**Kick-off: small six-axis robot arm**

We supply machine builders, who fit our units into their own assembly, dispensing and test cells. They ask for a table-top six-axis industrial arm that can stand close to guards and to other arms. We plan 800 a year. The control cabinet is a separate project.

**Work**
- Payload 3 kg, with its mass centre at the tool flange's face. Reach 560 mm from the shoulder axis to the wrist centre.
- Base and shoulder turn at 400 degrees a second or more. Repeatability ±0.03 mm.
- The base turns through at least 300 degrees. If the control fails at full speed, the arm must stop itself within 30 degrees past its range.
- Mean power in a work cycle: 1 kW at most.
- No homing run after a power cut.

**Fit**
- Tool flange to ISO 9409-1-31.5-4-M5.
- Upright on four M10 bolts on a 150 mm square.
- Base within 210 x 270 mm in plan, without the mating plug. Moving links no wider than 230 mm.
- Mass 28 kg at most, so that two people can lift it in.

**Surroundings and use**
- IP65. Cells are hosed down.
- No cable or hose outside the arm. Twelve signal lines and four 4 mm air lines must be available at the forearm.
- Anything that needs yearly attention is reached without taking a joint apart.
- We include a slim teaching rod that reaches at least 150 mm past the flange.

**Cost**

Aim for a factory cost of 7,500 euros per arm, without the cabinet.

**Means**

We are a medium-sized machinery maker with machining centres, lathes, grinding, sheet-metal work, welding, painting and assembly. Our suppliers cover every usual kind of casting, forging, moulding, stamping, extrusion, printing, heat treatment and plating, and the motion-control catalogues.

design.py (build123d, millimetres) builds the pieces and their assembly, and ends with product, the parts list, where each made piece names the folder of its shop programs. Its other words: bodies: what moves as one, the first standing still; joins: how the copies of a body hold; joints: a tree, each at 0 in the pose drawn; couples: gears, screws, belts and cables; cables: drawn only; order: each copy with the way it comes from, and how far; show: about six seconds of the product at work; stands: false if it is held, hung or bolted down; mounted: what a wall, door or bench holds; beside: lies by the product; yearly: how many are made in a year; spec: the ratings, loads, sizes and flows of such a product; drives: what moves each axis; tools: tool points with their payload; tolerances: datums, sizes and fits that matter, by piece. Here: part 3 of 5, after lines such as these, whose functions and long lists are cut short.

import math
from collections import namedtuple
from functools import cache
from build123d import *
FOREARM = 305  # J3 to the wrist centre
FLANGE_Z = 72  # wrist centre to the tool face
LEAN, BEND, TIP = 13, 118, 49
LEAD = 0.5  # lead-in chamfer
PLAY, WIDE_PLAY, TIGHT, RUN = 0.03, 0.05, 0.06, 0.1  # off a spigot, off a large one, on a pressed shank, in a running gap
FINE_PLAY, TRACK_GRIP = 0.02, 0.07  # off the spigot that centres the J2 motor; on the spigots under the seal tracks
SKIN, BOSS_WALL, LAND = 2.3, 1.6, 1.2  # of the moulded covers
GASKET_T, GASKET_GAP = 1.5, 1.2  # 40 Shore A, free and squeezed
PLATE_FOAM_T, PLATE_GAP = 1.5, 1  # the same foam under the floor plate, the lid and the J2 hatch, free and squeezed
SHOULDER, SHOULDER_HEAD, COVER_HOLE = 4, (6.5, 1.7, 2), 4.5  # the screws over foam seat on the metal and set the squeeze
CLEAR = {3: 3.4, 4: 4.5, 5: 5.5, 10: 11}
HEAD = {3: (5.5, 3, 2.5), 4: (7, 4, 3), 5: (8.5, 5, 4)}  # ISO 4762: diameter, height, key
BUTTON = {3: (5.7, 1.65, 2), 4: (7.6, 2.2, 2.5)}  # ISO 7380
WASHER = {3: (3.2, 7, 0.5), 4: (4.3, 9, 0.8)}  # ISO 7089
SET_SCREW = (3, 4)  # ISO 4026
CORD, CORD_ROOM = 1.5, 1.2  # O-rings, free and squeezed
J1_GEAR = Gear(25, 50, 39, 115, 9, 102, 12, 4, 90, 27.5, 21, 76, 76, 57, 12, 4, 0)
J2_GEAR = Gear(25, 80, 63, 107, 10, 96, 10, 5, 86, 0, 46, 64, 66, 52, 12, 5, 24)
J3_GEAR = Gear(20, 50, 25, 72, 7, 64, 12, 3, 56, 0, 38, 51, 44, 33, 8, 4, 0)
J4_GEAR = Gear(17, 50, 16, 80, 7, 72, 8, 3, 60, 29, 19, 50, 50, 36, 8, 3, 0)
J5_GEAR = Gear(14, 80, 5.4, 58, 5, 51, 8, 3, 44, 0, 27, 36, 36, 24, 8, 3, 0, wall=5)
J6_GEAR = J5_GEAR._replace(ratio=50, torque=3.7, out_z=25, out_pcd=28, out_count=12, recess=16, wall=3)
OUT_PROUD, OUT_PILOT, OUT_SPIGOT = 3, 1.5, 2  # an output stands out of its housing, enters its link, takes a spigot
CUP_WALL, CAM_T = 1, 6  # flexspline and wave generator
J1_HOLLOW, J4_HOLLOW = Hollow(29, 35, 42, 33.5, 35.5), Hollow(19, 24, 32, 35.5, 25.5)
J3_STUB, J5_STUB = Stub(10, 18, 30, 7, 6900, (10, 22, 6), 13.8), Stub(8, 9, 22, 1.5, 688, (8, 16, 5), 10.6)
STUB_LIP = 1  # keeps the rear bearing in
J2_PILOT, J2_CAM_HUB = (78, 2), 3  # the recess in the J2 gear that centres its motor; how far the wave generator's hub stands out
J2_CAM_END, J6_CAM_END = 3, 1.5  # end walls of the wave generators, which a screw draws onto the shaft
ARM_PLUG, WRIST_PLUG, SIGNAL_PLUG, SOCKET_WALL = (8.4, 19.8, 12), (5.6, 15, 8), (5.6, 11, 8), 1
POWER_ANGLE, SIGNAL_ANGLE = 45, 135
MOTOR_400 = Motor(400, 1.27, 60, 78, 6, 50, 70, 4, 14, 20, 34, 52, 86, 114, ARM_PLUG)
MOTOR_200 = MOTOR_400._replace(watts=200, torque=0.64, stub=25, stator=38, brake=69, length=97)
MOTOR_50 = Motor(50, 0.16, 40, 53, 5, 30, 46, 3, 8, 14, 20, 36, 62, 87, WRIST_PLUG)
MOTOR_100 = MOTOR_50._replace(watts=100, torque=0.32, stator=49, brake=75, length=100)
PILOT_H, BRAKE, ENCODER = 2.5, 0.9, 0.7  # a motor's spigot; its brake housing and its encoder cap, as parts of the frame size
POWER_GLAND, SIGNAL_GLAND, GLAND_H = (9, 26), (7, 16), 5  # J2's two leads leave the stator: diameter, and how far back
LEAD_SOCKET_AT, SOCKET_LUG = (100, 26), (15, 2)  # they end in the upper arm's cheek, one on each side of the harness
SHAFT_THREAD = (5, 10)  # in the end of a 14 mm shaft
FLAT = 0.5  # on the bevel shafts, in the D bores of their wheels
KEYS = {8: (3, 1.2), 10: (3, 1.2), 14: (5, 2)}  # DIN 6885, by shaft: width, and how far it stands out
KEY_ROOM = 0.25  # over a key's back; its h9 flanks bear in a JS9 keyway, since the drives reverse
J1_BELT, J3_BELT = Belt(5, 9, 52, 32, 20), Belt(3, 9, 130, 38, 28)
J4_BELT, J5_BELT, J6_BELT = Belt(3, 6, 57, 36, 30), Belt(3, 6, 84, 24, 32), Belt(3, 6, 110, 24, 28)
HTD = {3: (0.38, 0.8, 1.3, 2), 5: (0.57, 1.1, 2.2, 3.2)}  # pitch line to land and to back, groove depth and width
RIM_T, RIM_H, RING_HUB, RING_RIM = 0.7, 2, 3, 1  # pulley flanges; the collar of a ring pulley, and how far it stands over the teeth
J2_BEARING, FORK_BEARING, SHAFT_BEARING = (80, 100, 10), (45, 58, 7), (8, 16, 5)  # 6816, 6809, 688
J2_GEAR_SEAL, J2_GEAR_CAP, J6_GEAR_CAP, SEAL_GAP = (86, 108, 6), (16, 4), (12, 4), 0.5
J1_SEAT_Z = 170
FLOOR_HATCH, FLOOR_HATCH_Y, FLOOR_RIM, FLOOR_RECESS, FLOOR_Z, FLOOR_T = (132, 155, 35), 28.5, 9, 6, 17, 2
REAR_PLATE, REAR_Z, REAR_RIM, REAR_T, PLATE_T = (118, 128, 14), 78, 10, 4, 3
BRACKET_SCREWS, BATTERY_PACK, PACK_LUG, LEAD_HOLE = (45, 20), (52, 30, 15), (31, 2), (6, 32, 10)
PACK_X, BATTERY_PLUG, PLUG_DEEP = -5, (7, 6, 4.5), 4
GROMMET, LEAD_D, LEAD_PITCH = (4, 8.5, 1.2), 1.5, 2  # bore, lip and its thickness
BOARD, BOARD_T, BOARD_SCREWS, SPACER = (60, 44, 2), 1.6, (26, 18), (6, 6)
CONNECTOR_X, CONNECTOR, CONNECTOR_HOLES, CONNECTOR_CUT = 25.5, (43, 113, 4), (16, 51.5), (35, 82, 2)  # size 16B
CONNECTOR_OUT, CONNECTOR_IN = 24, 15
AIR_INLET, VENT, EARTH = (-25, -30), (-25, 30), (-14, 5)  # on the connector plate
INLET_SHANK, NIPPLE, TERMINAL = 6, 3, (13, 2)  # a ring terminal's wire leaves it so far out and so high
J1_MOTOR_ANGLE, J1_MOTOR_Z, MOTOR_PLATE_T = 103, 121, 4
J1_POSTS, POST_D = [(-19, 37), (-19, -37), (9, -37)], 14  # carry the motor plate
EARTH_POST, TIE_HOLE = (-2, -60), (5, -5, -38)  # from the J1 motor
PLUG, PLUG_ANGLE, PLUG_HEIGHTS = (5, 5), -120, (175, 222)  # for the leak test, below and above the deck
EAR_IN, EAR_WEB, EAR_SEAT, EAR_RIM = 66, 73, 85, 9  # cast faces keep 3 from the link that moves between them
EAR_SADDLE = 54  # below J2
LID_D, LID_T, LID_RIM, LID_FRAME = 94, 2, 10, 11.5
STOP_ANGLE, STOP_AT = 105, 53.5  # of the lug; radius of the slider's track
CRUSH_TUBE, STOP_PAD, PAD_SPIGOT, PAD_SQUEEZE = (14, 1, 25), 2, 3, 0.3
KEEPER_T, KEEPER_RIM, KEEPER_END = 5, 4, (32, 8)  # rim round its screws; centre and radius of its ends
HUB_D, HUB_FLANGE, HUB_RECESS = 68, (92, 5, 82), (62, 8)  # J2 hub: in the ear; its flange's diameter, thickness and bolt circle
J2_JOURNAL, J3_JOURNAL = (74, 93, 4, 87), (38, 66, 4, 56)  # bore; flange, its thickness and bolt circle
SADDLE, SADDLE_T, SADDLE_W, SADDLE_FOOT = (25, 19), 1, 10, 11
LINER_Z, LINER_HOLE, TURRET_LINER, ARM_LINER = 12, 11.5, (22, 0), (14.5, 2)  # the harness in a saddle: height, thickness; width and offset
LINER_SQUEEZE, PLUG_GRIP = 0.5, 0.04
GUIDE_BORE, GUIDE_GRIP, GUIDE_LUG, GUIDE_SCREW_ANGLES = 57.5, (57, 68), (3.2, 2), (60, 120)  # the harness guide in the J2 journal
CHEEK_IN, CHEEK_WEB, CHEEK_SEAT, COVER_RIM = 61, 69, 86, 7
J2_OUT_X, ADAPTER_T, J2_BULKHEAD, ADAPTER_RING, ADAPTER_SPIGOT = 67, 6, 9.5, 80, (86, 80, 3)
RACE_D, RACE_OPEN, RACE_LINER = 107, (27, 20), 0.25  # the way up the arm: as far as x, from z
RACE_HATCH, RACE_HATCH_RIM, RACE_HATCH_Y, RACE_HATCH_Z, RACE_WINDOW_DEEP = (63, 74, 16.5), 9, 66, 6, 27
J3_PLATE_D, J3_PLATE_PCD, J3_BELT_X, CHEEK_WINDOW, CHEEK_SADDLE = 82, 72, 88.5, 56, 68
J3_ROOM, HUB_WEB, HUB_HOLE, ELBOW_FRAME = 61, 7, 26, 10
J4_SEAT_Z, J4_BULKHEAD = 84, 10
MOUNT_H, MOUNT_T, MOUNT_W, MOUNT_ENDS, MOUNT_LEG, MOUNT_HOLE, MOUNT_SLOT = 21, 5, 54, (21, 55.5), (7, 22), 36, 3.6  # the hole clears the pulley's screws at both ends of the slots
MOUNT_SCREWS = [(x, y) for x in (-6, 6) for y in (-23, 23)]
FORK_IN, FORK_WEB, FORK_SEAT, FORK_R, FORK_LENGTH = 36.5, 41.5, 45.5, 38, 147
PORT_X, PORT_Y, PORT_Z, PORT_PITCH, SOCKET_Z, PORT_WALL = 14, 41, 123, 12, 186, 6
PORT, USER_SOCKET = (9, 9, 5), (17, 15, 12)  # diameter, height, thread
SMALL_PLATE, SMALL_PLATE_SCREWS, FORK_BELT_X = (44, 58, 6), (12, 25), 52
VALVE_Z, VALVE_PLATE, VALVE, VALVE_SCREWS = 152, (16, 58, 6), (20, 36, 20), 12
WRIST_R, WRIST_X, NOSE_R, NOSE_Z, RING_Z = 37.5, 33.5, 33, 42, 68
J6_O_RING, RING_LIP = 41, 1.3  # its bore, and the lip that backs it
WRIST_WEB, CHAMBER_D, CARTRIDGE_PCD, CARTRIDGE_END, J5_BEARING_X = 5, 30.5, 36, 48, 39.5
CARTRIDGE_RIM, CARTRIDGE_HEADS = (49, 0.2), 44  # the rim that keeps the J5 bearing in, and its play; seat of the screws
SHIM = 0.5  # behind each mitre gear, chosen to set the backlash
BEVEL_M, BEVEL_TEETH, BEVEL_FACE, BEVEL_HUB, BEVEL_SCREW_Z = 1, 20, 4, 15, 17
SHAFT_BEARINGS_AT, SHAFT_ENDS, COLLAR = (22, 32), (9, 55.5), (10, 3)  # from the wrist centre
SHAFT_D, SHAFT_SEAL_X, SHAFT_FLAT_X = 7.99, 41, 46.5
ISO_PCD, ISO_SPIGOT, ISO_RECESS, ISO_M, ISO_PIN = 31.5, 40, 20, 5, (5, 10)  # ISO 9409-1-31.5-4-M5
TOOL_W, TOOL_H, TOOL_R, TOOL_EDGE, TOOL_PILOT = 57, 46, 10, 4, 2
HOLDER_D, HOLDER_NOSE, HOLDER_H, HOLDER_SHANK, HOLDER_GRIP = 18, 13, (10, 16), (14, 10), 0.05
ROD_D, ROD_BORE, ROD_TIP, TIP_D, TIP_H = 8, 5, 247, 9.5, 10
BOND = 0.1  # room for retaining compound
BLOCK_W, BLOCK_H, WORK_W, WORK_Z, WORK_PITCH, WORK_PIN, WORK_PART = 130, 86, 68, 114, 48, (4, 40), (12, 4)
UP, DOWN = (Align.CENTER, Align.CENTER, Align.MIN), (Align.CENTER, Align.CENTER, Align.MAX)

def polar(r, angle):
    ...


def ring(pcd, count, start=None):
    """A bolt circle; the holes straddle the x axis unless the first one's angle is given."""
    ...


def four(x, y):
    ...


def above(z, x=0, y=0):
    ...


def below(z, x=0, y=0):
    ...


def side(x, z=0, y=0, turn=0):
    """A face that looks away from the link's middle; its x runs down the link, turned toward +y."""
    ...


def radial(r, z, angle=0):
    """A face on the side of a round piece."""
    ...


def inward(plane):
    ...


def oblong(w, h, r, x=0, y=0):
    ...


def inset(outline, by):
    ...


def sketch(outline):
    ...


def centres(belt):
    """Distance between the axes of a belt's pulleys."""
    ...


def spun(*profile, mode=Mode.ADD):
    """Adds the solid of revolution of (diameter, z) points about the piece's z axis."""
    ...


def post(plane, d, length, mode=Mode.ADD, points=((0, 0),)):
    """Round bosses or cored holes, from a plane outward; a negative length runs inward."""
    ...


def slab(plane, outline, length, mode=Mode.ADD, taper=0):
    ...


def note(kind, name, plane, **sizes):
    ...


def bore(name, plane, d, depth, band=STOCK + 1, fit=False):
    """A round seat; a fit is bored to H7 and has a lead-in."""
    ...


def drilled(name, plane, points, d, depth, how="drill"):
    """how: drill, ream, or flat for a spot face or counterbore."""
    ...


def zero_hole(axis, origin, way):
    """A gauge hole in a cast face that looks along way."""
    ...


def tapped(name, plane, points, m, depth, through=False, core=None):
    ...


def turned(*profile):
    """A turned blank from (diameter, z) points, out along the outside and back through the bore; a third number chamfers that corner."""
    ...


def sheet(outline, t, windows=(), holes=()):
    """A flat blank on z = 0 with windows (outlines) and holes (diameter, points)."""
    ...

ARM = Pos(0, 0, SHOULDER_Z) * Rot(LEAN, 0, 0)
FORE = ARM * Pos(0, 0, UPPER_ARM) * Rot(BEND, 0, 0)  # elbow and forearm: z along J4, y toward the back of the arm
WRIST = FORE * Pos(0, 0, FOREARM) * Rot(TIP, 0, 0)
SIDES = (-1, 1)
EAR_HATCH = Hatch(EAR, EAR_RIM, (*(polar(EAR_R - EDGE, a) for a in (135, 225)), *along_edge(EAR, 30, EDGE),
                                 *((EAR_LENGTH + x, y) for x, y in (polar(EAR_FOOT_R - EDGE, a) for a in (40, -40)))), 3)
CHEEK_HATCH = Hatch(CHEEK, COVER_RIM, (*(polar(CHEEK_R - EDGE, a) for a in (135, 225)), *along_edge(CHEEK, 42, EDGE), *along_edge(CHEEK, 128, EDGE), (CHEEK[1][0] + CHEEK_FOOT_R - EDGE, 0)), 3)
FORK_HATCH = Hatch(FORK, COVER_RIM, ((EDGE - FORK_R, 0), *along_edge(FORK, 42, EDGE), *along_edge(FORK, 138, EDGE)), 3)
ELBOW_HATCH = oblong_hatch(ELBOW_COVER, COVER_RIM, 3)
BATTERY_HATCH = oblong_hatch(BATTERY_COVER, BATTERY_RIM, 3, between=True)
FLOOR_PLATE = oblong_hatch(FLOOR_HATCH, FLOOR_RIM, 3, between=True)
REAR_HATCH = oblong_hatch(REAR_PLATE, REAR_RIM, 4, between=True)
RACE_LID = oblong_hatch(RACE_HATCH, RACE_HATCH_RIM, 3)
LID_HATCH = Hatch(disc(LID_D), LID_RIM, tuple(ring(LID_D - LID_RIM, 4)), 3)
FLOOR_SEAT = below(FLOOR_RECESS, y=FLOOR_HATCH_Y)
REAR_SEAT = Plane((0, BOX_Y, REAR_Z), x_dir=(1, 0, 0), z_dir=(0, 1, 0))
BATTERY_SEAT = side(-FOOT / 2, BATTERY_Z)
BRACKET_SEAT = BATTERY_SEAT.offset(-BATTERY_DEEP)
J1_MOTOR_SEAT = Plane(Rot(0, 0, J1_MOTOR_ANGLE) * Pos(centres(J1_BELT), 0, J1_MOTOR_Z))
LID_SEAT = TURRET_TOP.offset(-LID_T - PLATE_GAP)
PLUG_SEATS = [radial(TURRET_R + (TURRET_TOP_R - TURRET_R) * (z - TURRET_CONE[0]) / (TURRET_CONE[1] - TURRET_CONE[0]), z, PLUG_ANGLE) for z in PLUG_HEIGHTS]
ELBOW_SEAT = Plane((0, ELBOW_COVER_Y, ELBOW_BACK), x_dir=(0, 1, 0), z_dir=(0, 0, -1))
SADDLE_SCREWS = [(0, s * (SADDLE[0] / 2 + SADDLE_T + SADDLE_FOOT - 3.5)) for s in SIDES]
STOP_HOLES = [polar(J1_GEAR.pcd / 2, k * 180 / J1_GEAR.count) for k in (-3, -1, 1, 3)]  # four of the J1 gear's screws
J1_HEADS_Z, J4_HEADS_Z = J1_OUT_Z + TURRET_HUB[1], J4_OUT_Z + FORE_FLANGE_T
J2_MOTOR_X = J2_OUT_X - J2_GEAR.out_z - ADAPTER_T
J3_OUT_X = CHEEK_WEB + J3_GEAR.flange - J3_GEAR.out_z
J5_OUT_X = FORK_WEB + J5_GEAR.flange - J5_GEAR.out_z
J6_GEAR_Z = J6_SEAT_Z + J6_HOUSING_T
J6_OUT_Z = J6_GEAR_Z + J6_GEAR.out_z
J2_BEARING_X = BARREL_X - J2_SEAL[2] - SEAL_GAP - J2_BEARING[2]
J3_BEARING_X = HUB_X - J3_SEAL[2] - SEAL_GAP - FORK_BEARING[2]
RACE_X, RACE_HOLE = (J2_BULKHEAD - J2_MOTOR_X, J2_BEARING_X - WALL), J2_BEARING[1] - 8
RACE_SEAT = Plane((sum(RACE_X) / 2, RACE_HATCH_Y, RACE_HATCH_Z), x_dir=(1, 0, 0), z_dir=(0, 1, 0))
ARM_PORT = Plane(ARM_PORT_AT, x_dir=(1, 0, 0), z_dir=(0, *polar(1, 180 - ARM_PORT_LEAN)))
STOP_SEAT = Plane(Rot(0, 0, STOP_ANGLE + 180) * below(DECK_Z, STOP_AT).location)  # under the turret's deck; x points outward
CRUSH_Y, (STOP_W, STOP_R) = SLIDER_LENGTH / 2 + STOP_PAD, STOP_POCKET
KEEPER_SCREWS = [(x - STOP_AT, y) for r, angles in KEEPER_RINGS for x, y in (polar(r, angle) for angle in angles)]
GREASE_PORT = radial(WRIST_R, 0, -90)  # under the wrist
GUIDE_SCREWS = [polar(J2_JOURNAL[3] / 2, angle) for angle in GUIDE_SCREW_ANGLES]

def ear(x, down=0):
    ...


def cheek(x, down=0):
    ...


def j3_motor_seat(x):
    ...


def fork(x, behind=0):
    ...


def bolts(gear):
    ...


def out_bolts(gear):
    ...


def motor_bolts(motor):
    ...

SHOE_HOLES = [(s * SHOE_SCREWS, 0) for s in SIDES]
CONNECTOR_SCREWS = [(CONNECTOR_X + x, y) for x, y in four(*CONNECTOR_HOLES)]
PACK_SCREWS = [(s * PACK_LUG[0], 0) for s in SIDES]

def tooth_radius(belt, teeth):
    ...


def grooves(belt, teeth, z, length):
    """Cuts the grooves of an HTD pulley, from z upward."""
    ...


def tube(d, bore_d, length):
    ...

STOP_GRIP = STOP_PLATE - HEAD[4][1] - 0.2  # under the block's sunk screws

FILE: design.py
def make_wrist_ring():
    """Clamps the J6 gear, and seals on it."""
    shoulder, mouth, lip = J6_OUT_Z - OUT_PROUD + CORD_ROOM, ISO_SPIGOT + 1, J6_GEAR.out_d + 1
    with BuildPart() as collar:
        turned((mouth, RING_Z, 0.3), (2 * NOSE_R, RING_Z, 1.5), (2 * NOSE_R, NOSE_Z, LEAD), (J6_GEAR.body, NOSE_Z, LEAD), (J6_GEAR.body, shoulder),
               (lip, shoulder), (lip, shoulder + RING_LIP), (mouth, shoulder + RING_LIP))
        drilled("screw heads", above(RING_Z), bolts(J6_GEAR), 6, RING_Z - J6_OUT_Z, "flat")
        drilled("gear screws", above(J6_OUT_Z), bolts(J6_GEAR), CLEAR[3], J6_OUT_Z - NOSE_Z)
        zero_hole("J6", (*polar(J6_GEAR.pcd / 2 + 1.5, 180 / J6_GEAR.count), RING_Z), (0, 0, 1))  # its partner is the tool's pin hole
    return collar.part

FLANGE_SCREWS = [polar(J6_GEAR.out_pcd / 2, a) for a in (120, 150, 210, 240, 300, 330)]
ISO_HOLES, ISO_PIN_AT = ring(ISO_PCD, 4, 0), [polar(ISO_PCD / 2, 45)]
FLANGE_GRIP, TOOL_GRIP = 6, 33  # under the screw heads


def make_tool_flange():
    """ISO 9409-1-31.5-4-M5."""
    top, pilot, hole = above(FLANGE_Z), J6_GEAR.recess - PLAY, J6_GEAR_CAP[0]
    with BuildPart() as flange:
        turned((ISO_RECESS, FLANGE_Z, LEAD), (ISO_SPIGOT - PLAY, FLANGE_Z, LEAD), (ISO_SPIGOT - PLAY, J6_OUT_Z, 0.3), (pilot, J6_OUT_Z), (pilot, J6_OUT_Z - OUT_SPIGOT, LEAD),
               (hole, J6_OUT_Z - OUT_SPIGOT), (hole, FLANGE_Z - 4, 0.3), (ISO_RECESS, FLANGE_Z - 4))
        drilled("screw heads", top, FLANGE_SCREWS, 6, FLANGE_Z - J6_OUT_Z - FLANGE_GRIP, "flat")
        drilled("output screws", above(J6_OUT_Z + FLANGE_GRIP), FLANGE_SCREWS, CLEAR[3], FLANGE_GRIP)
        tapped("tool screws", top, ISO_HOLES, ISO_M, FLANGE_Z - J6_OUT_Z, through=True)
        drilled("tool pin", top, ISO_PIN_AT, ISO_PIN[0], ISO_PIN[1] / 2, "ream")
    return flange.part


TOOL_END = FLANGE_Z + TOOL_H


def make_tool_body():
    outline, back, front = oblong(TOOL_W, TOOL_W, TOOL_R), below(FLANGE_Z - TOOL_PILOT), above(TOOL_END)
    with BuildPart() as body:
        slab(inward(back), outline, TOOL_H + TOOL_PILOT)
        fillet(body.edges().group_by(Axis.Z)[0] + body.edges().group_by(Axis.Z)[-1], TOOL_EDGE)
        for end in (back, front):
            note("face", "end", end.offset(1), outline=inset(outline, -8), depth=1, band=None)
            note("outline", "sides", end, outline=outline, depth=(TOOL_H + TOOL_PILOT) / 2, edge=TOOL_EDGE)
        bore("ISO 9409-1 spigot", back, ISO_SPIGOT, TOOL_PILOT, band=None, fit=True)
        drilled("tool pin", below(FLANGE_Z), [(x, -y) for x, y in ISO_PIN_AT], ISO_PIN[0] + 0.1, ISO_PIN[1] / 2 + 1)
        drilled("screw heads", front, ISO_HOLES, 9.5, TOOL_H - TOOL_GRIP, "flat")
        drilled("tool screws", above(FLANGE_Z + TOOL_GRIP), ISO_HOLES, CLEAR[ISO_M], TOOL_GRIP)
        bore("holder", front, *HOLDER_SHANK, band=None, fit=True)
    return body.part


ROD_START = TOOL_END - HOLDER_SHANK[1]


def make_rod_holder():
    (collar, nose), (shank, length) = HOLDER_H, HOLDER_SHANK
    with BuildPart() as holder:
        turned((ROD_D + RUN, TOOL_END + nose, 0.3), (HOLDER_NOSE, TOOL_END + nose, LEAD), (HOLDER_NOSE, TOOL_END + collar), (HOLDER_D, TOOL_END + collar, 1), (HOLDER_D, TOOL_END),
               (shank + HOLDER_GRIP, TOOL_END), (shank + HOLDER_GRIP, TOOL_END - length + 0.5, LEAD), (ROD_D + RUN, TOOL_END - length + 0.5))
        tapped("clamp screw", radial(HOLDER_D / 2, TOOL_END + collar / 2), [(0, 0)], 3, HOLDER_D / 2 - 2, through=True)
    return holder.part


def make_rod():
    return tube(ROD_D, ROD_BORE, ROD_TIP - TIP_H - ROD_START)


def make_rod_tip():
    """Its shoulder lies on z = 0."""
    shank = ROD_BORE - 2 * BOND
    with BuildPart() as tip:
        turned((0, TIP_H), (ROD_D - 2, TIP_H, LEAD), (ROD_D - 2, TIP_H - 3), (TIP_D, TIP_H - 3, LEAD), (TIP_D, 0, 0.3), (shank, 0), (shank, -8, LEAD), (0, -8))
    return tip.part


def make_encoder_board():
    with BuildPart() as board:
        sheet(oblong(*BOARD), BOARD_T, holes=[(3.2, four(*BOARD_SCREWS))])
    return board.part


# ================================================================ bought: screws, pins and rings
def socket_screw(m, length, head, key, deep):
    """head: its (diameter, z) points, from the shank up."""
    top = head[-1][1]
    with BuildPart() as screw:
        spun((0, -length), (0.76 * m, -length), (m, 0.12 * m - length), (m, 0), *head[head[0] == (m, 0):], (0, top))
        with BuildSketch(above(top)):
            RegularPolygon(key / 2, 6, major_radius=False)
        extrude(amount=-deep, mode=Mode.SUBTRACT)
    return screw.part


@cache
def make_cap_screw(m, length):
    d, high, key = HEAD[m]
    return socket_screw(m, length, [(d, 0), (d, 0.9 * high), (d - 0.2 * high, high)], key, 0.55 * high)


@cache
def make_button_screw(m, length):
    d, high, key = BUTTON[m]
    return socket_screw(m, length, [(d, 0), (d, 0.15 * high), (0.9 * d, 0.45 * high), (0.7 * d, 0.8 * high), (0.45 * d, high)], key, 0.6 * high)


@cache
def make_shoulder_screw(m, length, grip):
    d, high, key = SHOULDER_HEAD
    with BuildPart() as screw:
        add(socket_screw(m, grip + length, [(d, 0), (d, 0.6 * high), (0.8 * d, high)], key, 0.8 * high))
        post(Plane.XY, SHOULDER, -grip)
    return screw.part


@cache
def make_set_screw(m, length):
    return socket_screw(m, length, [(m, 0)], m / 2, m / 2)


@cache
def make_washer(m):
    bore_d, d, t = WASHER[m]
    return tube(d, bore_d, t)


def make_pin(d, length):
    with BuildPart() as pin:
        Cylinder(d / 2, length, align=UP)
        chamfer(pin.edges().filter_by(GeomType.CIRCLE), d / 10)
    return pin.part


def make_o_ring(bore_d):
    with BuildPart() as o_ring:
        Torus((bore_d + CORD) / 2, CORD / 2)
    return o_ring.part


def make_shaft_seal(d, od, wide):  # drawn as fitted; free, it is 0.3 larger outside and 1.5 smaller at the lip
    """Its back lies on z = 0."""
    with BuildPart() as seal:
        t = min(2, (od - d) / 8)
        spun((od - t / 2, 0), (od, t / 4), (od, wide - t / 4), (od - t / 2, wide), (od - 2 * t, wide), (od - 2 * t, t), (d + 2.5 * t, t), (d + 2.5 * t, wide - t / 4),
             (d + 1.5 * t, wide - t / 4), (d, 0.7 * wide), (d + 1.5 * t, t), (d + 1.5 * t, 0))
    return seal.part


def make_sealing_cap(d, wide):
    with BuildPart() as cap:
        spun((0, 0), (d - 1, 0), (d, 0.5), (d, wide - 0.5), (d - 1, wide), (d - 4, wide), (d - 4, 2), (0, 2))
    return cap.part


def race(sizes, outer):
    d, od, wide = sizes
    pitch, ball = (d + od) / 2, (od - d) / 4
    with BuildPart() as part:
        with BuildSketch(Plane.XZ):
            with Locations(((od if outer else d) / 2, 0)):
                Rectangle(0.7 * ball, wide, align=(Align.MAX if outer else Align.MIN, Align.MIN))
            chamfer(vertices(), 0.3)
            with Locations((pitch / 2, wide / 2)):
                Circle(0.51 * ball, mode=Mode.SUBTRACT)
        revolve(axis=Axis.Z)
    return part.part


def make_outer_ring(sizes):
    return race(sizes, outer=True)


def make_inner_ring(sizes):
    return race(sizes, outer=False)


def make_balls(sizes):
    d, od, wide = sizes
    pitch, ball = (d + od) / 2, (od - d) / 4
    with BuildPart() as balls:
        spun(*[(pitch + i * 0.35 * ball, wide / 2 + j * 0.6 * ball) for i, j in four(1, 1)])
        with Locations((0, 0, wide / 2)), PolarLocations(pitch / 2, 24):
            Sphere(ball / 2)
    return balls.part


def make_small_outer_ring(stub):
    _, od, wide = stub.bearing
    return tube(od, stub.ring + RUN, wide)


def make_small_inner_ring(stub):
    d, _, wide = stub.bearing
    return tube(stub.ring, d, wide)


# ================================================================ bought: servo motors; the mounting face lies on z = 0, the shaft points up
def socket_at(motor, size):
    """The mouth of a motor's socket, which lies on a diagonal beside the encoder and looks back."""
    thick, _, high = size
    return Rot(0, 0, SIGNAL_ANGLE if size is SIGNAL_PLUG else POWER_ANGLE) * below(-motor.brake - high, (ENCODER * motor.frame + thick) / 2 + 0.2).location


def make_motor_plug(size, less=0):
    """Angled, with one cut corner as its key; the socket's mouth lies on z = 0."""
    thick, wide, high = size
    with BuildPart() as housing:
        Box(thick - 2 * SOCKET_WALL - less, wide - 2 * SOCKET_WALL, 0.6 * high, align=DOWN)
        chamfer(housing.edges().filter_by(Axis.Z).sort_by(Axis((0, 0, 0), (1, 1, 0)))[-1], 1.2)
        Box(thick, wide, high, align=UP)
    return housing.part


def make_lead_socket(size):
    """Ends a flying lead of the J2 motor, and stands on z = 0."""
    (thick, wide, high), (lug, t) = size, SOCKET_LUG
    with BuildPart() as socket:
        Box(thick, wide, high, align=UP)
        slab(Plane.XY, ((0, 0, 4), (0, lug, 4)), t)
        post(Plane.XY, CLEAR[3], t, Mode.SUBTRACT, [(0, lug)])
        with Locations((0, 0, high)):
            add(make_motor_plug(size, PLUG_GRIP), mode=Mode.SUBTRACT)
    return socket.part


def make_motor_case(motor, flying_leads=False):
    frame, shaft = motor.frame, motor.shaft + RUN
    with BuildPart() as case:
        with BuildSketch():
            Rectangle(frame, frame)
            Circle(motor.corner / 2, mode=Mode.INTERSECT)
        extrude(amount=-motor.flange)
        with BuildSketch():
            RegularPolygon(frame / 2, 8, major_radius=False, rotation=22.5)
        extrude(amount=-motor.stator - 2)
        post(Plane.XY, motor.pilot - FINE_PLAY, PILOT_H)
        post(Plane.XY, BRAKE * frame, -motor.brake)
        post(Plane.XY, ENCODER * frame, -motor.length)
        for size, (gland, back) in ((motor.plug, POWER_GLAND), (SIGNAL_PLUG, SIGNAL_GLAND)):
            if flying_leads:
                post(radial(frame / 2, -back, 180), gland, GLAND_H)
            else:
                with Locations(socket_at(motor, size)):
                    Box(*size[:2], size[2] + 2, align=DOWN)
                    add(make_motor_plug(size, PLUG_GRIP), mode=Mode.SUBTRACT)
        post(Plane.XY, CLEAR[motor.screw], -motor.flange, Mode.SUBTRACT, motor_bolts(motor))
        post(above(PILOT_H), shaft, -motor.length, Mode.SUBTRACT)
        post(above(-motor.flange - 2), motor.rotor + 1, motor.flange + 2 - motor.stator, Mode.SUBTRACT)  # bore of the stator
        post(above(3 - motor.brake), 0.8 * frame, 3, Mode.SUBTRACT)  # between the plates of the brake
        post(above(5 - motor.length), ENCODER * frame - 4, 10, Mode.SUBTRACT)  # room of the encoder
    return case.part


def shaft_drive(d, start, end, room=0, mode=Mode.ADD):
    """The key of a shaft, which lies on its -x side, or the keyway of a hub."""
    wide, proud = KEYS[d]
    with Locations((-d / 2 - proud - room, 0, start)):
        Box(wide, wide, end - start, align=(Align.MIN, Align.CENTER, Align.MIN), mode=mode)


def d_bore(d, start, end):
    """Fills a round bore up to the flat of its shaft."""
    with Locations((d / 2 - FLAT + 0.02, 0, start)):
        Box(1, d / 2 + 1, end - start, align=(Align.MIN, Align.CENTER, Align.MIN))


def make_motor_rotor(motor):
    with BuildPart() as rotor:
        spun((0, motor.stub), (motor.shaft - 1, motor.stub), (motor.shaft - 0.02, motor.stub - LEAD), (motor.shaft - 0.02, 4 - motor.length), (0, 4 - motor.length))
        post(above(-motor.flange - 3), motor.rotor, motor.flange + 4 - motor.stator)  # magnets
        post(above(3.2 - motor.brake), 0.8 * motor.frame - 2, 2.6)  # brake disc
        post(above(9 - motor.length), ENCODER * motor.frame - 6, 1)  # encoder disc
        shaft_drive(motor.shaft, PILOT_H + 1.5, motor.stub - 1)
        if motor is MOTOR_400:
            post(above(motor.stub), SHAFT_THREAD[0], -SHAFT_THREAD[1], Mode.SUBTRACT)
    return rotor.part


# ================================================================ bought: strain wave gears; the flange's input side lies on z = 0, the output looks up
def out_depth(gear):
    return 2 * gear.out_screw + 1


def hub_d(gear):
    """Over the input, where it passes the rear wall."""
    return gear.out_d / 2


def cup_floor(gear):
    return gear.out_z - out_depth(gear) - 1


def stub_bearings(gear, stub):
    """Where the two bearings of an input shaft begin."""
    return STUB_LIP - stub.boss, cup_floor(gear)


def make_gear_housing(gear, hollow=None, stub=None):
    rear, nose, step = -gear.back, gear.out_z - OUT_PROUD, cup_floor(gear) + (1.5 if gear.cup > gear.out_d else -0.5)
    hole, body, back = (hollow.end_d if hollow else stub.ring + 2 if stub else hub_d(gear)) + RUN, gear.body - PLAY, rear + gear.wall + gear.back / 4
    with BuildPart() as housing:
        spun((hole, rear), *([(body, rear), (body, 0)] if hollow else []), (gear.od - PLAY, 0), (gear.od - PLAY, gear.flange), (body, gear.flange), (body, nose), (hole, nose))
        post(above(back), gear.cup + RUN, step - back, Mode.SUBTRACT)
        post(above(step), gear.out_d + RUN, nose - step, Mode.SUBTRACT)
        post(Plane.XY, CLEAR[gear.screw], gear.flange, Mode.SUBTRACT, bolts(gear))
        if stub:
            spun((hole, 0), (stub.boss_d, 0), (stub.boss_d, -stub.boss), (hole, -stub.boss))
            post(above(STUB_LIP - stub.boss), stub.bearing[1], stub.boss + gear.wall, Mode.SUBTRACT)
        if gear is J2_GEAR:
            post(Plane.XY, *J2_PILOT, Mode.SUBTRACT)
        if gear is J4_GEAR:
            post(above(rear), 3, 6, Mode.SUBTRACT, MOUNT_SCREWS)
    return housing.part


def cup_mouth(gear):
    return gear.wall + 0.5 - 0.75 * gear.back


def make_gear_output(gear, hollow=None, stub=None):
    """The flexspline, and the inner race of the crossed roller bearing."""
    d, cup, top, floor = gear.out_d - PLAY, gear.cup - PLAY, gear.out_z, cup_floor(gear)
    with BuildPart() as output:
        spun((0, top), (d - 0.6, top), (d, top - 0.3), (d, floor), (0, floor))
        post(above(cup_mouth(gear)), cup, floor + 1 - cup_mouth(gear))
        post(above(cup_mouth(gear)), cup - 2 * CUP_WALL, floor - cup_mouth(gear), Mode.SUBTRACT)
        if stub:  # closed; J2 and J6 are open for the screw of the wave generator
            post(above(floor), *stub.bearing[1:], Mode.SUBTRACT)
            post(above(floor), stub.ring + 2, stub.bearing[2] + 0.5, Mode.SUBTRACT)
        else:
            post(above(floor), hollow.shaft + RUN if hollow else gear.recess, top - floor, Mode.SUBTRACT)
        post(above(top), gear.out_screw, -out_depth(gear), Mode.SUBTRACT, out_bolts(gear))
    return output.part


def cam(gear):
    """Adds the wave generator, which lies in the mouth of the flexspline."""
    post(above(cup_mouth(gear)), gear.cup - PLAY - 2 * CUP_WALL - RUN, CAM_T)


def make_hollow_input(gear, hollow):
    with BuildPart() as shaft:
        post(above(-hollow.end_z), hollow.end_d - PLAY, hollow.end_z + cup_mouth(gear))
        post(above(-hollow.end_z), hollow.shaft, hollow.end_z + gear.out_z - 1)
        cam(gear)
        post(above(-hollow.end_z), hollow.bore, hollow.end_z + gear.out_z, Mode.SUBTRACT)
        post(above(-hollow.end_z), 3, 7, Mode.SUBTRACT, ring(hollow.pcd, 6))
    return shaft.part


def make_stub_input(gear, stub):
    (rear, front), wide = stub_bearings(gear, stub), stub.bearing[2]
    with BuildPart() as shaft:
        post(above(-stub.length), stub.d - 0.02, stub.length + front + wide)
        post(above(rear + wide), stub.ring - 0.6, front - rear - wide)
        cam(gear)
        shaft_drive(stub.d, 1 - stub.length, -stub.boss - 0.5)
    return shaft.part


J2_SHAFT_END, J6_SHAFT_END = MOTOR_400.stub - ADAPTER_T, SHAFT_ENDS[1] - J6_GEAR_Z  # in their gears


def make_j2_wave_generator():
    with BuildPart() as hub:
        post(above(-J2_CAM_HUB), hub_d(J2_GEAR), J2_CAM_HUB + J2_SHAFT_END + J2_CAM_END)
        cam(J2_GEAR)
        post(above(-J2_CAM_HUB), MOTOR_400.shaft, J2_CAM_HUB + J2_SHAFT_END, Mode.SUBTRACT)
        shaft_drive(MOTOR_400.shaft, -J2_CAM_HUB, J2_SHAFT_END, KEY_ROOM, Mode.SUBTRACT)
        post(above(J2_SHAFT_END), CLEAR[SHAFT_THREAD[0]], J2_CAM_END, Mode.SUBTRACT)
    return hub.part


def make_j6_wave_generator():
    d = SHAFT_BEARING[0]
    with BuildPart() as hub:
        post(above(0.5), hub_d(J6_GEAR), cup_floor(J6_GEAR) - 1.5)
        post(above(0.5), J6_GEAR.recess - 3, J6_SHAFT_END + J6_CAM_END - 0.5)
        cam(J6_GEAR)
        post(Plane.XY, d, J6_SHAFT_END, Mode.SUBTRACT)
        post(Plane.XY, COLLAR[0] + 1, COLLAR[1] + 0.2, Mode.SUBTRACT)
        d_bore(d, SHAFT_FLAT_X - J6_GEAR_Z + 0.5, J6_SHAFT_END)
        post(above(J6_SHAFT_END), CLEAR[3], J6_CAM_END, Mode.SUBTRACT)
    return hub.part


# ================================================================ bought: belts, pulleys and mitre gears
def make_pulley(belt, teeth, bore_d, flanged=True, keyed=True):
    """With a keyway or a D bore, and a set screw on +x that holds it along the shaft; the belt's middle lies on z = 0."""
    r, half = tooth_radius(belt, teeth), (belt.width + 1) / 2
    with BuildPart() as pulley:
        Cylinder(r, 2 * half)
        grooves(belt, teeth, -half, 2 * half)
        for s in SIDES if flanged else ():
            post(above(s * half), 2 * (r + RIM_H), s * RIM_T)
        Cylinder(bore_d / 2, 4 * half, mode=Mode.SUBTRACT)
        if keyed:
            shaft_drive(bore_d, -2 * half, 2 * half, KEY_ROOM, Mode.SUBTRACT)
        else:
            d_bore(bore_d, -half, half)
        post(radial(0, 0), SET_SCREW[0], r + 1, Mode.SUBTRACT)
    return pulley.part


def make_belt(belt):
    """Round the gear's pulley at the origin and the motor's on +x; its middle lies on z = 0."""
    land, back, depth, width = HTD[belt.pitch]
    span, (r1, r2) = centres(belt), (n * belt.pitch / (2 * math.pi) for n in (belt.gear_teeth, belt.motor_teeth))
    leave = math.pi / 2 - math.asin((r1 - r2) / span)
    wrap, run = r1 * (math.pi - leave), span * math.sin(leave)

    def point(s, h):  # s along the pitch line from the far side of the gear's pulley, h outside it
        s = (s + belt.pitch * belt.teeth / 2) % (belt.pitch * belt.teeth) - belt.pitch * belt.teeth / 2
        along = min(max((abs(s) - wrap) / run, 0), 1)
        angle = leave + max(wrap - abs(s), 0) / r1 - max(abs(s) - wrap - run, 0) / r2
        r = r1 + (r2 - r1) * along + h
        return span * along + r * math.cos(angle), math.copysign(r * math.sin(angle), s)

    tooth = [(-0.42 * width, -land), (-0.24 * width, -land - 0.82 * depth), (0.24 * width, -land - 0.82 * depth), (0.42 * width, -land)]
    with BuildPart() as loop:
        with BuildSketch():
            add(sketch(((0, 0, r1 + back), (span, 0, r2 + back))))
            Polygon(*[point(k * belt.pitch + u, h) for k in range(belt.teeth) for u, h in tooth][::-1], align=None, mode=Mode.SUBTRACT)
        extrude(amount=belt.width / 2, both=True)
    return loop.part


def make_mitre_gear():
    """The apex of its cone is the origin."""
    r, back, d = BEVEL_M * BEVEL_TEETH / 2, SHAFT_BEARINGS_AT[0] - SHIM, SHAFT_BEARING[0]
    inner, lean = 1 - BEVEL_FACE / math.hypot(r, r), BEVEL_M / math.sqrt(2)
    flank = [(-1.5, 0.93), (-0.6, 0.89), (0, 0.73), (0.5, 0.55), (1, 0.31)]  # over the pitch cone; half the tooth, in modules
    heel = [Vector(r + h * lean, s * t * BEVEL_M, r - h * lean) for s in SIDES for h, t in flank[::s]]
    root = 2 * (r - 1.25 * lean), r + 1.25 * lean
    with BuildPart() as tooth:
        loft([Face(Wire.make_polygon([p * k for p in heel])) for k in (0.995, inner + 0.005)], ruled=True)
    with BuildPart() as gear:
        spun((d, root[1] * inner + 1), (root[0] * inner - 2, root[1] * inner + 1), (root[0] * inner, root[1] * inner), root, (BEVEL_HUB, 2 * r - BEVEL_HUB / 2),
             (BEVEL_HUB, back - 1), (COLLAR[0], back - 1), (COLLAR[0], back), (d, back))
        with PolarLocations(0, BEVEL_TEETH):
            add(tooth.part)
        d_bore(d, root[1], back - 1)
        post(radial(0, BEVEL_SCREW_Z), SET_SCREW[0], r, Mode.SUBTRACT)
    return gear.part


# ================================================================ bought: connectors, air and battery; the seat lies on z = 0
def make_main_connector():
    (w, h, r), (_, _, t) = CONNECTOR_CUT, CONNECTOR
    with BuildPart() as connector:
        slab(Plane.XY, oblong(*CONNECTOR[:2], 4), t)
        slab(Plane.XY, oblong(w + 2, h + 12, 5), CONNECTOR_OUT)
        slab(above(CONNECTOR_OUT), oblong(w - 3, h + 7, 3), -10, Mode.SUBTRACT)
        slab(above(-CONNECTOR_IN), oblong(w - 1, h - 1, r), CONNECTOR_IN + CONNECTOR_OUT - 10)
        post(above(CONNECTOR_OUT - 10), 1.6, 7, points=[(4.5 * i - 11.25, 5.5 * j - 30.25) for i in range(6) for j in range(12)])
        post(Plane.XY, CLEAR[4], t, Mode.SUBTRACT, four(*CONNECTOR_HOLES))
    return connector.part


def fitting(flats, high, thread, shank, nipple):
    """A push-in fitting for 4 mm tube with a hexagon, and a nipple for a tube inside."""
    with BuildPart() as body:
        with BuildSketch():
            RegularPolygon(flats / 2, 6)
        extrude(amount=high / 3)
        spun((0, -shank - NIPPLE), (nipple, -shank - NIPPLE), (nipple, -shank), (thread, -shank), (thread, 0), (flats - 1.5, 0), (flats - 1.5, high - 2), (6, high - 2), (6, high - 1),
             (flats - 1.5, high - 1), (flats - 1.5, high), (0, high))
        post(above(high), 4, -0.8 * high, Mode.SUBTRACT)
        post(above(high), nipple - 1, -high - shank - NIPPLE, Mode.SUBTRACT)
    return body.part


def make_air_port():
    return fitting(*PORT, PORT_WALL, 2.5)


def make_air_inlet():
    return fitting(14, 14, 10, INLET_SHANK, 3)


def make_breather():
    with BuildPart() as breather:
        with BuildSketch():
            RegularPolygon(5, 6, major_radius=False)
        extrude(amount=3)
        spun((0, -6), (6, -6), (6, 0), (9, 0), (9, 5), (7, 6), (0, 6))
        post(above(-6), 3.5, 10, Mode.SUBTRACT)
    return breather.part


def make_user_socket():
    d, high, thread = USER_SOCKET
    with BuildPart() as socket:
        with BuildSketch():
            RegularPolygon(d / 2, 6)
        extrude(amount=3)
        spun((0, -2 * PORT_WALL - 3), (thread - 2, -2 * PORT_WALL - 3), (thread - 2, -PORT_WALL), (thread, -PORT_WALL), (thread, high - 4), (0, high - 4))
    return socket.part


def make_socket_cap():
    d, high, thread = USER_SOCKET
    with BuildPart() as cap:
        spun((thread, 4), (d - 2, 4), (d - 1, 4.5), (d - 1, high - 1.5), (d - 4, high), (0, high), (0, high - 4), (thread, high - 4))
    return cap.part


def make_valve_block():
    with BuildPart() as valves:
        Box(*VALVE, align=DOWN)
        post(Plane.XY, 3, -7, Mode.SUBTRACT, [(0, s * VALVE_SCREWS) for s in SIDES])
    return valves.part


PACK_SOCKET = Pos(BATTERY_PACK[0] / 2 - PLUG_DEEP, LEAD_HOLE[2], BATTERY_PACK[2] / 2)


def make_battery_pack():
    (length, wide, high), (lug, t) = BATTERY_PACK, PACK_LUG
    with BuildPart() as pack:
        slab(Plane.XY, oblong(2 * lug + 9, 10, 3), t)
        with BuildSketch(Plane.YZ):
            with Locations((0, high / 2)):
                RectangleRounded(wide, high, high / 2 - 1)
        extrude(amount=length / 2, both=True)
        post(Plane.XY, CLEAR[3], t, Mode.SUBTRACT, PACK_SCREWS)
        with Locations(PACK_SOCKET):
            add(make_battery_plug(PLUG_GRIP), mode=Mode.SUBTRACT)
    return pack.part


def make_battery_plug(less=0):
    with BuildPart() as housing:
        Box(BATTERY_PLUG[0], BATTERY_PLUG[1] - less, BATTERY_PLUG[2], align=(Align.MIN, Align.CENTER, Align.CENTER))
        chamfer(housing.edges().filter_by(Axis.X).group_by(Axis.Z)[-1], 1)  # keys it
        post(Plane.YZ, LEAD_D, BATTERY_PLUG[0], Mode.SUBTRACT, [(s * LEAD_PITCH / 2, 0) for s in SIDES])  # for the pack's two pins and the leads
    return housing.part


def make_lead_grommet():
    (bore_d, lip, t), groove = GROMMET, LEAD_HOLE[0]
    with BuildPart() as grommet:
        spun((bore_d, -t), (lip - 1, -t), (lip, 0), (groove, 0), (groove, PLATE_T), (lip, PLATE_T), (lip - 1, PLATE_T + t), (bore_d, PLATE_T + t))
    return grommet.part


def make_saddle_liner(wide, offset):
    """Grips the harness in a saddle, which squeezes it; its rims keep it there, and cover the saddle's edges."""
    (across, high), t = SADDLE, SADDLE_T
    with BuildPart() as liner:
        slab(Plane.YZ.offset(-SADDLE_W / 2), oblong(across, high + LINER_SQUEEZE, t, 0, (high + LINER_SQUEEZE) / 2), SADDLE_W)
        for s in SIDES:
            slab(Plane.YZ.offset(s * SADDLE_W / 2), oblong(across + 2 * t, high + t, 2 * t, 0, (high + t) / 2), s * t)
        slab(Plane.YZ.offset(-SADDLE_W), oblong(wide, LINER_HOLE, 2, offset, LINER_Z), 2 * SADDLE_W, Mode.SUBTRACT)
    return liner.part


def make_stop_pad():
    with BuildPart() as pad:
        Cylinder(CRUSH_TUBE[0] / 2, STOP_PAD + PAD_SQUEEZE, align=DOWN)
        Cylinder(CRUSH_TUBE[0] / 2 - CRUSH_TUBE[1], PAD_SPIGOT, align=UP)  # keeps the tube in the middle of its pocket
    return pad.part


def make_race_liner():
    """Lies on the bored wall of the J2 race, and is trimmed to the hatch and to the way up the arm."""
    left, right = RACE_X[0] + LEAD, RACE_X[1] - LEAD
    with BuildPart() as liner:
        post(Plane.YZ.offset(left), RACE_D, right - left)
        post(Plane.YZ.offset(left), RACE_D - 2 * RACE_LINER, right - left, Mode.SUBTRACT)
        slab(above(RACE_OPEN[1], RACE_OPEN[0] - RACE_D / 2), oblong(RACE_D, 2 * RACE_D, 1), RACE_D, Mode.SUBTRACT)
        slab(RACE_SEAT, oblong(RACE_D, RACE_HATCH[1] - 2 * RACE_HATCH_RIM, 1), -RACE_WINDOW_DEEP, Mode.SUBTRACT)
    return liner.part


def make_ring_terminal():
    with BuildPart() as terminal:
        slab(Plane.XY, ((0, 0, 4), (10, 0, 2)), WASHER[4][2])
        post(Plane((TERMINAL[0], 0, TERMINAL[1]), x_dir=(0, 1, 0), z_dir=(1, 0, 0)), 3.6, -6)
        post(Plane.XY, WASHER[4][0], 1, Mode.SUBTRACT)
    return terminal.part


# ================================================================ the work, and its fixture
def make_fixture_block():
    with BuildPart() as block:
        Box(BLOCK_W, BLOCK_W, BLOCK_H, align=UP)
        chamfer(block.edges(), LEAD)
        post(above(WORK_Z), WORK_PIN[0], -WORK_PIN[1], Mode.SUBTRACT, four(WORK_PITCH / 2, WORK_PITCH / 2))
    return block.part


def make_work_board():
    with BuildPart() as board:
        slab(Plane.XY, oblong(WORK_W, WORK_W, 2), BOARD_T)
    return board.part


def make_work_part():
    with BuildPart() as part:
        Cylinder(WORK_PART[0] / 2, WORK_PART[1], align=UP)
        fillet(part.edges().sort_by(Axis.Z)[-1], 1)
    return part.part


# ================================================================ where the drives lie
WORLD = Location()


def on(frame, plane, points=((0, 0),)):
    return [frame * plane.location * Pos(x, y) for x, y in points]


def up(z):
    return Pos(0, 0, z)


def turn(angle):
    return Rot(0, 0, angle)


J1_UNIT = up(J1_SEAT_Z)
J1_INPUT = J1_UNIT * turn(J1_MOTOR_ANGLE)
J1_RING = J1_INPUT * below(-J1_HOLLOW.end_z).location
J1_LOOP = J1_INPUT * up(-J1_HOLLOW.end_z - J1_BELT.width / 2 - 1)
J1_MOTOR = J1_MOTOR_SEAT.location
J2_UNIT = ARM * side(J2_GEAR.out_z - J2_OUT_X).location
J2_MOTOR = ARM * side(-J2_MOTOR_X).location
J3_UNIT = ARM * inward(cheek(-CHEEK_WEB - J3_GEAR.flange)).location
J3_LOOP = ARM * cheek(-J3_BELT_X).location
J3_MOTOR = ARM * j3_motor_seat(-CHEEK_WEB).location
J4_UNIT = FORE * up(J4_SEAT_Z) * turn(-90)
J4_RING = J4_UNIT * below(-J4_HOLLOW.end_z).location
J4_LOOP = J4_UNIT * up(-J4_HOLLOW.end_z - J4_BELT.width / 2 - 1)
J4_MOUNT = J4_UNIT * up(-J4_GEAR.back - MOUNT_H)
J4_MOTOR = J4_MOUNT * Pos(centres(J4_BELT), 0)
J5_UNIT = FORE * inward(fork(-FORK_WEB - J5_GEAR.flange)).location
J5_LOOP, J6_LOOP = (FORE * fork(s * FORK_BELT_X).location for s in SIDES)
J5_MOTOR = FORE * fork(-FORK_WEB, centres(J5_BELT)).location
J6_MOTOR = FORE * fork(FORK_WEB, centres(J6_BELT)).location
J6_UNIT = WRIST * up(J6_GEAR_Z)
CROSS_SHAFT, J6_SHAFT = FORE * fork(0).location, WRIST * turn(TIP + 180 / BEVEL_TEETH)  # a tooth of the one lies in a gap of the other
CASES = [J1_MOTOR * turn(180), J2_MOTOR, J3_MOTOR * turn(-90), J4_MOTOR * turn(90), J5_MOTOR * turn(90), J6_MOTOR * turn(90)]  # turned so that the sockets face their cables
MOTORS = [MOTOR_400, MOTOR_400, MOTOR_200, MOTOR_100, MOTOR_50, MOTOR_50]
LEAD_SOCKETS = [ARM * cheek(CHEEK_WEB).location * Pos(LEAD_SOCKET_AT[0], s * LEAD_SOCKET_AT[1]) * turn(90) for s in (1, -1)]  # power, signal
PLUGS = [LEAD_SOCKETS[0] * up(motor.plug[2]) if case is J2_MOTOR else case * socket_at(motor, motor.plug) for case, motor in zip(CASES, MOTORS)]
SIGNAL_PLUGS = [LEAD_SOCKETS[1] * up(SIGNAL_PLUG[2]) if case is J2_MOTOR else case * socket_at(motor, SIGNAL_PLUG) for case, motor in zip(CASES, MOTORS)]
J3_INPUT_BEARINGS = [J3_UNIT * up(z) for z in stub_bearings(J3_GEAR, J3_STUB)]
J5_INPUT_BEARINGS = [J5_UNIT * up(z) for z in stub_bearings(J5_GEAR, J5_STUB)]
HATCH = ARM * RACE_SEAT.location * up(PLATE_GAP)
J1_DRIVER, J3_DRIVER, J4_DRIVER, J5_DRIVER, J6_DRIVER = (
    loop * Pos(centres(belt), 0) for loop, belt in ((J1_LOOP, J1_BELT), (J3_LOOP, J3_BELT), (J4_LOOP, J4_BELT), (J5_LOOP, J5_BELT), (J6_LOOP, J6_BELT)))

REAR = REAR_SEAT.location * up(GASKET_GAP)
BRACKET = BRACKET_SEAT.location
PACK = BRACKET * Pos(PACK_X, 0, PLATE_T)
BOARD_PLACE = BRACKET * below(-SPACER[1]).location
VALVES = FORE * fork(-FORK_WEB, FOREARM - VALVE_Z).location
SADDLES = [ear(EAR_WEB, EAR_SADDLE).location, ARM * cheek(CHEEK_WEB, CHEEK_SADDLE).location]
EAR_SEATS = [ear(s * EAR_SEAT).location for s in SIDES]
ARM_SEATS = [ARM * cheek(s * CHEEK_SEAT).location for s in SIDES]
FORK_SEATS = [FORE * fork(s * FORK_SEAT).location for s in SIDES]
J3_BEARING_AT, J5_BEARING_AT = FORE * side(J3_BEARING_X).location, FORE * fork(J5_BEARING_X).location
J2_BEARING_AT = ARM * side(J2_BEARING_X).location
WORK = Pos(0, round(WRIST.position.Y))

STOP_BLOCK, STOP = J1_UNIT * turn(STOP_ANGLE) * up(J1_GEAR.flange), STOP_SEAT.location
CRUSH_TUBES = [STOP * Pos(0, s * CRUSH_Y, -STOP_W / 2) * Rot(-90 * s, 0, 0) for s in SIDES]
GUIDE = ear(EAR_WEB + J2_JOURNAL[2]).location
EARTHS = [REAR * below(0, *EARTH).location, J1_MOTOR * below(MOTOR_PLATE_T, *EARTH_POST).location, ear(-EAR_WEB, EAR_SADDLE).location]  # connector plate, base, turret; bare of paint

# ================================================================ screws
# Screws and fittings take thread locker, which also seals those that pass through a wall; the shoulder screws have a dry patch instead, since
# the liquid cracks PC-ABS. The seats and output faces of the gears, the journals and the wrist cartridge take liquid gasket, and so do the
# face of the J2 motor, the flange of the J2 hub and the heads of the two J2 shoe screws, whose threads lie behind the wall. The J4 output
# screws are laid in through the side windows and driven with a 250 mm bit. The seals' lips are greased. The bevel chamber takes 15 cm3 of
# the J6 gear's grease through its port.
Screws = namedtuple("Screws", "standard m length body places grip", defaults=[0])
MAKE_SCREW = {"ISO4762": make_cap_screw, "ISO7380": make_button_screw, "ISO4026": make_set_screw}


def cap(m, length, body, frame, plane, points):
    return Screws("ISO4762", m, length, body, on(frame, plane, points))


def button(m, length, body, seats, z, points):
    return Screws("ISO7380", m, length, body, [place for seat in seats for place in on(seat, above(z), points)])


def cover_screws(body, seats, hatch, grip=GASKET_GAP + SKIN):
    return button(hatch.m, 5, body, seats, grip, hatch.screws)._replace(standard="shoulder", grip=grip)


def grub(body, frame, r):
    """A set screw whose tip stands r from the axis."""
    return Screws("ISO4026", *SET_SCREW, body, on(frame, radial(r + SET_SCREW[1], 0)))


def motor_screws(length, body, frame, motor):
    return cap(motor.screw, length, body, frame, below(-motor.flange), motor_bolts(motor))


ON_FLAT = SHAFT_BEARING[0] / 2 - FLAT
WASHED = PLATE_T + WASHER[3][2]
SCREWS = {
    "J1 gear screw": cap(4, 16, "base", STOP_BLOCK, above(0), ring(J1_GEAR.pcd, J1_GEAR.count)[2:-2]),
    "J1 stop screw": cap(4, 20, "base", STOP_BLOCK, above(STOP_GRIP), STOP_HOLES),
    "J1 pulley screw": cap(3, 16, "J1 input", J1_RING, above(J1_BELT.width + 2), ring(J1_HOLLOW.pcd, 6)),
    "J1 motor screw": motor_screws(10, "base", J1_MOTOR, MOTOR_400),
    "J1 plate screw": cap(4, 12, "base", J1_MOTOR, below(-WASHER[4][2]), [(x, -y) for x, y in J1_POSTS]),
    "J1 motor set screw": grub("J1 rotor", J1_DRIVER, MOTOR_400.shaft / 2),
    "Floor plate screw": cover_screws("base", [FLOOR_SEAT.location], FLOOR_PLATE, PLATE_GAP + FLOOR_T),
    "Connector plate screw": button(4, 10, "base", [REAR], REAR_T, REAR_HATCH.screws),
    "Connector screw": button(4, 8, "base", [REAR], REAR_T + CONNECTOR[2], CONNECTOR_SCREWS),
    "Plate earth screw": button(4, 5, "base", EARTHS[:1], WASHER[4][2], [(0, 0)]),
    "Base earth screw": button(4, 6, "base", EARTHS[1:2], WASHER[4][2], [(0, 0)]),
    "Turret earth screw": button(4, 6, "turret", EARTHS[2:], WASHER[4][2], [(0, 0)]),
    "Bracket screw": button(3, 8, "base", [BRACKET], PLATE_T, four(*BRACKET_SCREWS)),
    "Battery screw": button(3, 5, "base", [PACK], PACK_LUG[1], PACK_SCREWS),
    "Board screw": button(3, 10, "base", [BOARD_PLACE], BOARD_T, four(*BOARD_SCREWS)),
    "Battery cover screw": cover_screws("base", [BATTERY_SEAT.location], BATTERY_HATCH),
    "J1 output screw": cap(4, 16, "turret", WORLD, above(J1_HEADS_Z), out_bolts(J1_GEAR)),
    "Keeper screw": button(4, 14, "turret", [STOP], KEEPER_T, KEEPER_SCREWS),
    "J2 hub screw": cap(4, 12, "turret", WORLD, ear(-EAR_WEB - HUB_FLANGE[1]), ring(HUB_FLANGE[2], 12)),
    "J2 output screw": cap(5, 16, "turret", WORLD, ear(-J2_OUT_X - HUB_RECESS[1]), out_bolts(J2_GEAR)),
    "J2 journal screw": cap(3, 10, "turret", WORLD, ear(EAR_WEB + J2_JOURNAL[2]), ring(J2_JOURNAL[3], 6)),
    "Guide screw": button(3, 5, "turret", [GUIDE], GUIDE_LUG[1], GUIDE_SCREWS),
    "Turret saddle screw": button(3, 6, "turret", SADDLES[:1], SADDLE_T, SADDLE_SCREWS),
    "Turret plug": Screws("ISO4026", *PLUG, "turret", [seat.offset(-0.3).location for seat in PLUG_SEATS]),
    "Lid screw": cover_screws("turret", [LID_SEAT.location], LID_HATCH, PLATE_GAP + LID_T),
    "Ear cover screw": cover_screws("turret", EAR_SEATS, EAR_HATCH),
    "J2 gear screw": cap(J2_GEAR.screw, 25, "upper arm", J2_UNIT, above(J2_GEAR.flange), bolts(J2_GEAR)),
    "J2 motor screw": motor_screws(12, "upper arm", J2_MOTOR, MOTOR_400),
    "J2 shaft screw": cap(SHAFT_THREAD[0], 12, "J2 rotor", J2_UNIT, above(J2_SHAFT_END + J2_CAM_END), [(0, 0)]),
    "Lead socket screw": button(3, 6, "upper arm", LEAD_SOCKETS, SOCKET_LUG[1], [(0, SOCKET_LUG[0])]),
    "Upper arm plug": Screws("ISO4026", *PLUG, "upper arm", on(ARM, ARM_PORT.offset(-0.3))),
    "J2 hatch screw": cover_screws("upper arm", [ARM * RACE_SEAT.location], RACE_LID, PLATE_GAP + LID_T),
    "J2 shoe screw": button(3, 10, "upper arm", [HATCH], LID_T, SHOE_HOLES),
    "J3 gear screw": cap(3, 14, "upper arm", J3_UNIT, below(0), bolts(J3_GEAR)),
    "J3 motor screw": motor_screws(10, "upper arm", J3_MOTOR, MOTOR_200),
    "J3 plate screw": cap(3, 10, "upper arm", J3_MOTOR, above(MOTOR_PLATE_T + WASHER[3][2]), ring(J3_PLATE_PCD, 4, 0)),
    "J3 gear set screw": grub("J3 input", J3_LOOP, J3_STUB.d / 2),
    "J3 motor set screw": grub("J3 rotor", J3_DRIVER, MOTOR_200.shaft / 2),
    "J3 journal screw": cap(3, 10, "upper arm", ARM, cheek(CHEEK_WEB + J3_JOURNAL[2]), ring(J3_JOURNAL[3], 6)),
    "Arm saddle screw": button(3, 5, "upper arm", SADDLES[1:], SADDLE_T, SADDLE_SCREWS),
    "Arm cover screw": cover_screws("upper arm", ARM_SEATS, CHEEK_HATCH),
    "J3 output screw": cap(4, 14, "elbow", FORE, inward(side(HUB_WEB - J3_OUT_X)), out_bolts(J3_GEAR)),
    "J4 gear screw": cap(3, 12, "elbow", J4_UNIT, above(J4_GEAR.flange), bolts(J4_GEAR)),
    "J4 pulley screw": cap(3, 12, "J4 input", J4_RING, above(J4_BELT.width + 2), ring(J4_HOLLOW.pcd, 6)),
    "J4 plate screw": cap(3, 25, "elbow", J4_MOUNT, below(-WASHER[3][2]), MOUNT_SCREWS),
    "J4 motor screw": motor_screws(10, "elbow", J4_MOTOR, MOTOR_100),
    "J4 motor set screw": grub("J4 rotor", J4_DRIVER, MOTOR_100.shaft / 2),
    "Elbow cover screw": cover_screws("elbow", [FORE * ELBOW_SEAT.location], ELBOW_HATCH),
    "J4 output screw": cap(3, 16, "forearm", FORE, above(J4_HEADS_Z), out_bolts(J4_GEAR)),
    "J5 gear screw": cap(3, 10, "forearm", J5_UNIT, below(0), bolts(J5_GEAR)),
    "J5 motor screw": motor_screws(8, "forearm", J5_MOTOR, MOTOR_50),
    "J6 motor screw": motor_screws(8, "forearm", J6_MOTOR, MOTOR_50),
    "J5 plate screw": cap(3, 8, "forearm", J5_MOTOR, above(WASHED), four(*SMALL_PLATE_SCREWS)),
    "J6 plate screw": cap(3, 8, "forearm", J6_MOTOR, above(WASHED), four(*SMALL_PLATE_SCREWS)),
    "J5 gear set screw": grub("J5 input", J5_LOOP, J5_STUB.d / 2),
    "J5 motor set screw": grub("J5 rotor", J5_DRIVER, MOTOR_50.shaft / 2),
    "J6 motor set screw": grub("J6 rotor", J6_DRIVER, MOTOR_50.shaft / 2),
    "Valve screw": button(3, 8, "forearm", [VALVES], PLATE_T, [(0, s * VALVE_SCREWS) for s in SIDES]),
    "Valve plate screw": button(3, 8, "forearm", [VALVES], PLATE_T, [(0, s * SMALL_PLATE_SCREWS[1]) for s in SIDES]),
    "Forearm cover screw": cover_screws("forearm", FORK_SEATS, FORK_HATCH),
    "J5 output screw": cap(3, 10, "wrist", WRIST, inward(side(WRIST_WEB - J5_OUT_X)), out_bolts(J5_GEAR)),
    "Cartridge screw": cap(3, 30, "wrist", WRIST, side(CARTRIDGE_HEADS), ring(CARTRIDGE_PCD, 4)),
    "J6 gear screw": cap(3, 35, "wrist", WRIST, above(J6_OUT_Z), bolts(J6_GEAR)),
    "Cross pulley set screw": grub("cross shaft", J6_LOOP, ON_FLAT),
    "Cross gear set screw": grub("cross shaft", CROSS_SHAFT * up(BEVEL_SCREW_Z), ON_FLAT),
    "J6 mitre set screw": grub("J6 input", J6_SHAFT * up(BEVEL_SCREW_Z), ON_FLAT),
    "J6 shaft screw": button(3, 8, "J6 input", [J6_SHAFT], SHAFT_ENDS[1] + J6_CAM_END, [(0, 0)]),
    "Grease plug": Screws("ISO4026", *PLUG, "wrist", on(WRIST, GREASE_PORT.offset(-0.3))),
    "Flange screw": cap(3, 12, "flange", WRIST, above(J6_OUT_Z + FLANGE_GRIP), FLANGE_SCREWS),
    "Tool screw": cap(5, 40, "flange", WRIST, above(FLANGE_Z + TOOL_GRIP), ISO_HOLES),
    "Rod clamp screw": grub("flange", WRIST * up(TOOL_END + HOLDER_H[0] / 2), ROD_D / 2),
}


def screws(name):
    standard, m, length, _, places, grip = SCREWS[name]
    return [(place, make_shoulder_screw(m, length, grip) if grip else MAKE_SCREW[standard](m, length)) for place in places]


def washers(name):
    m = SCREWS[name].m
    return [(place * up(-WASHER[m][2]), make_washer(m)) for place in SCREWS[name].places]
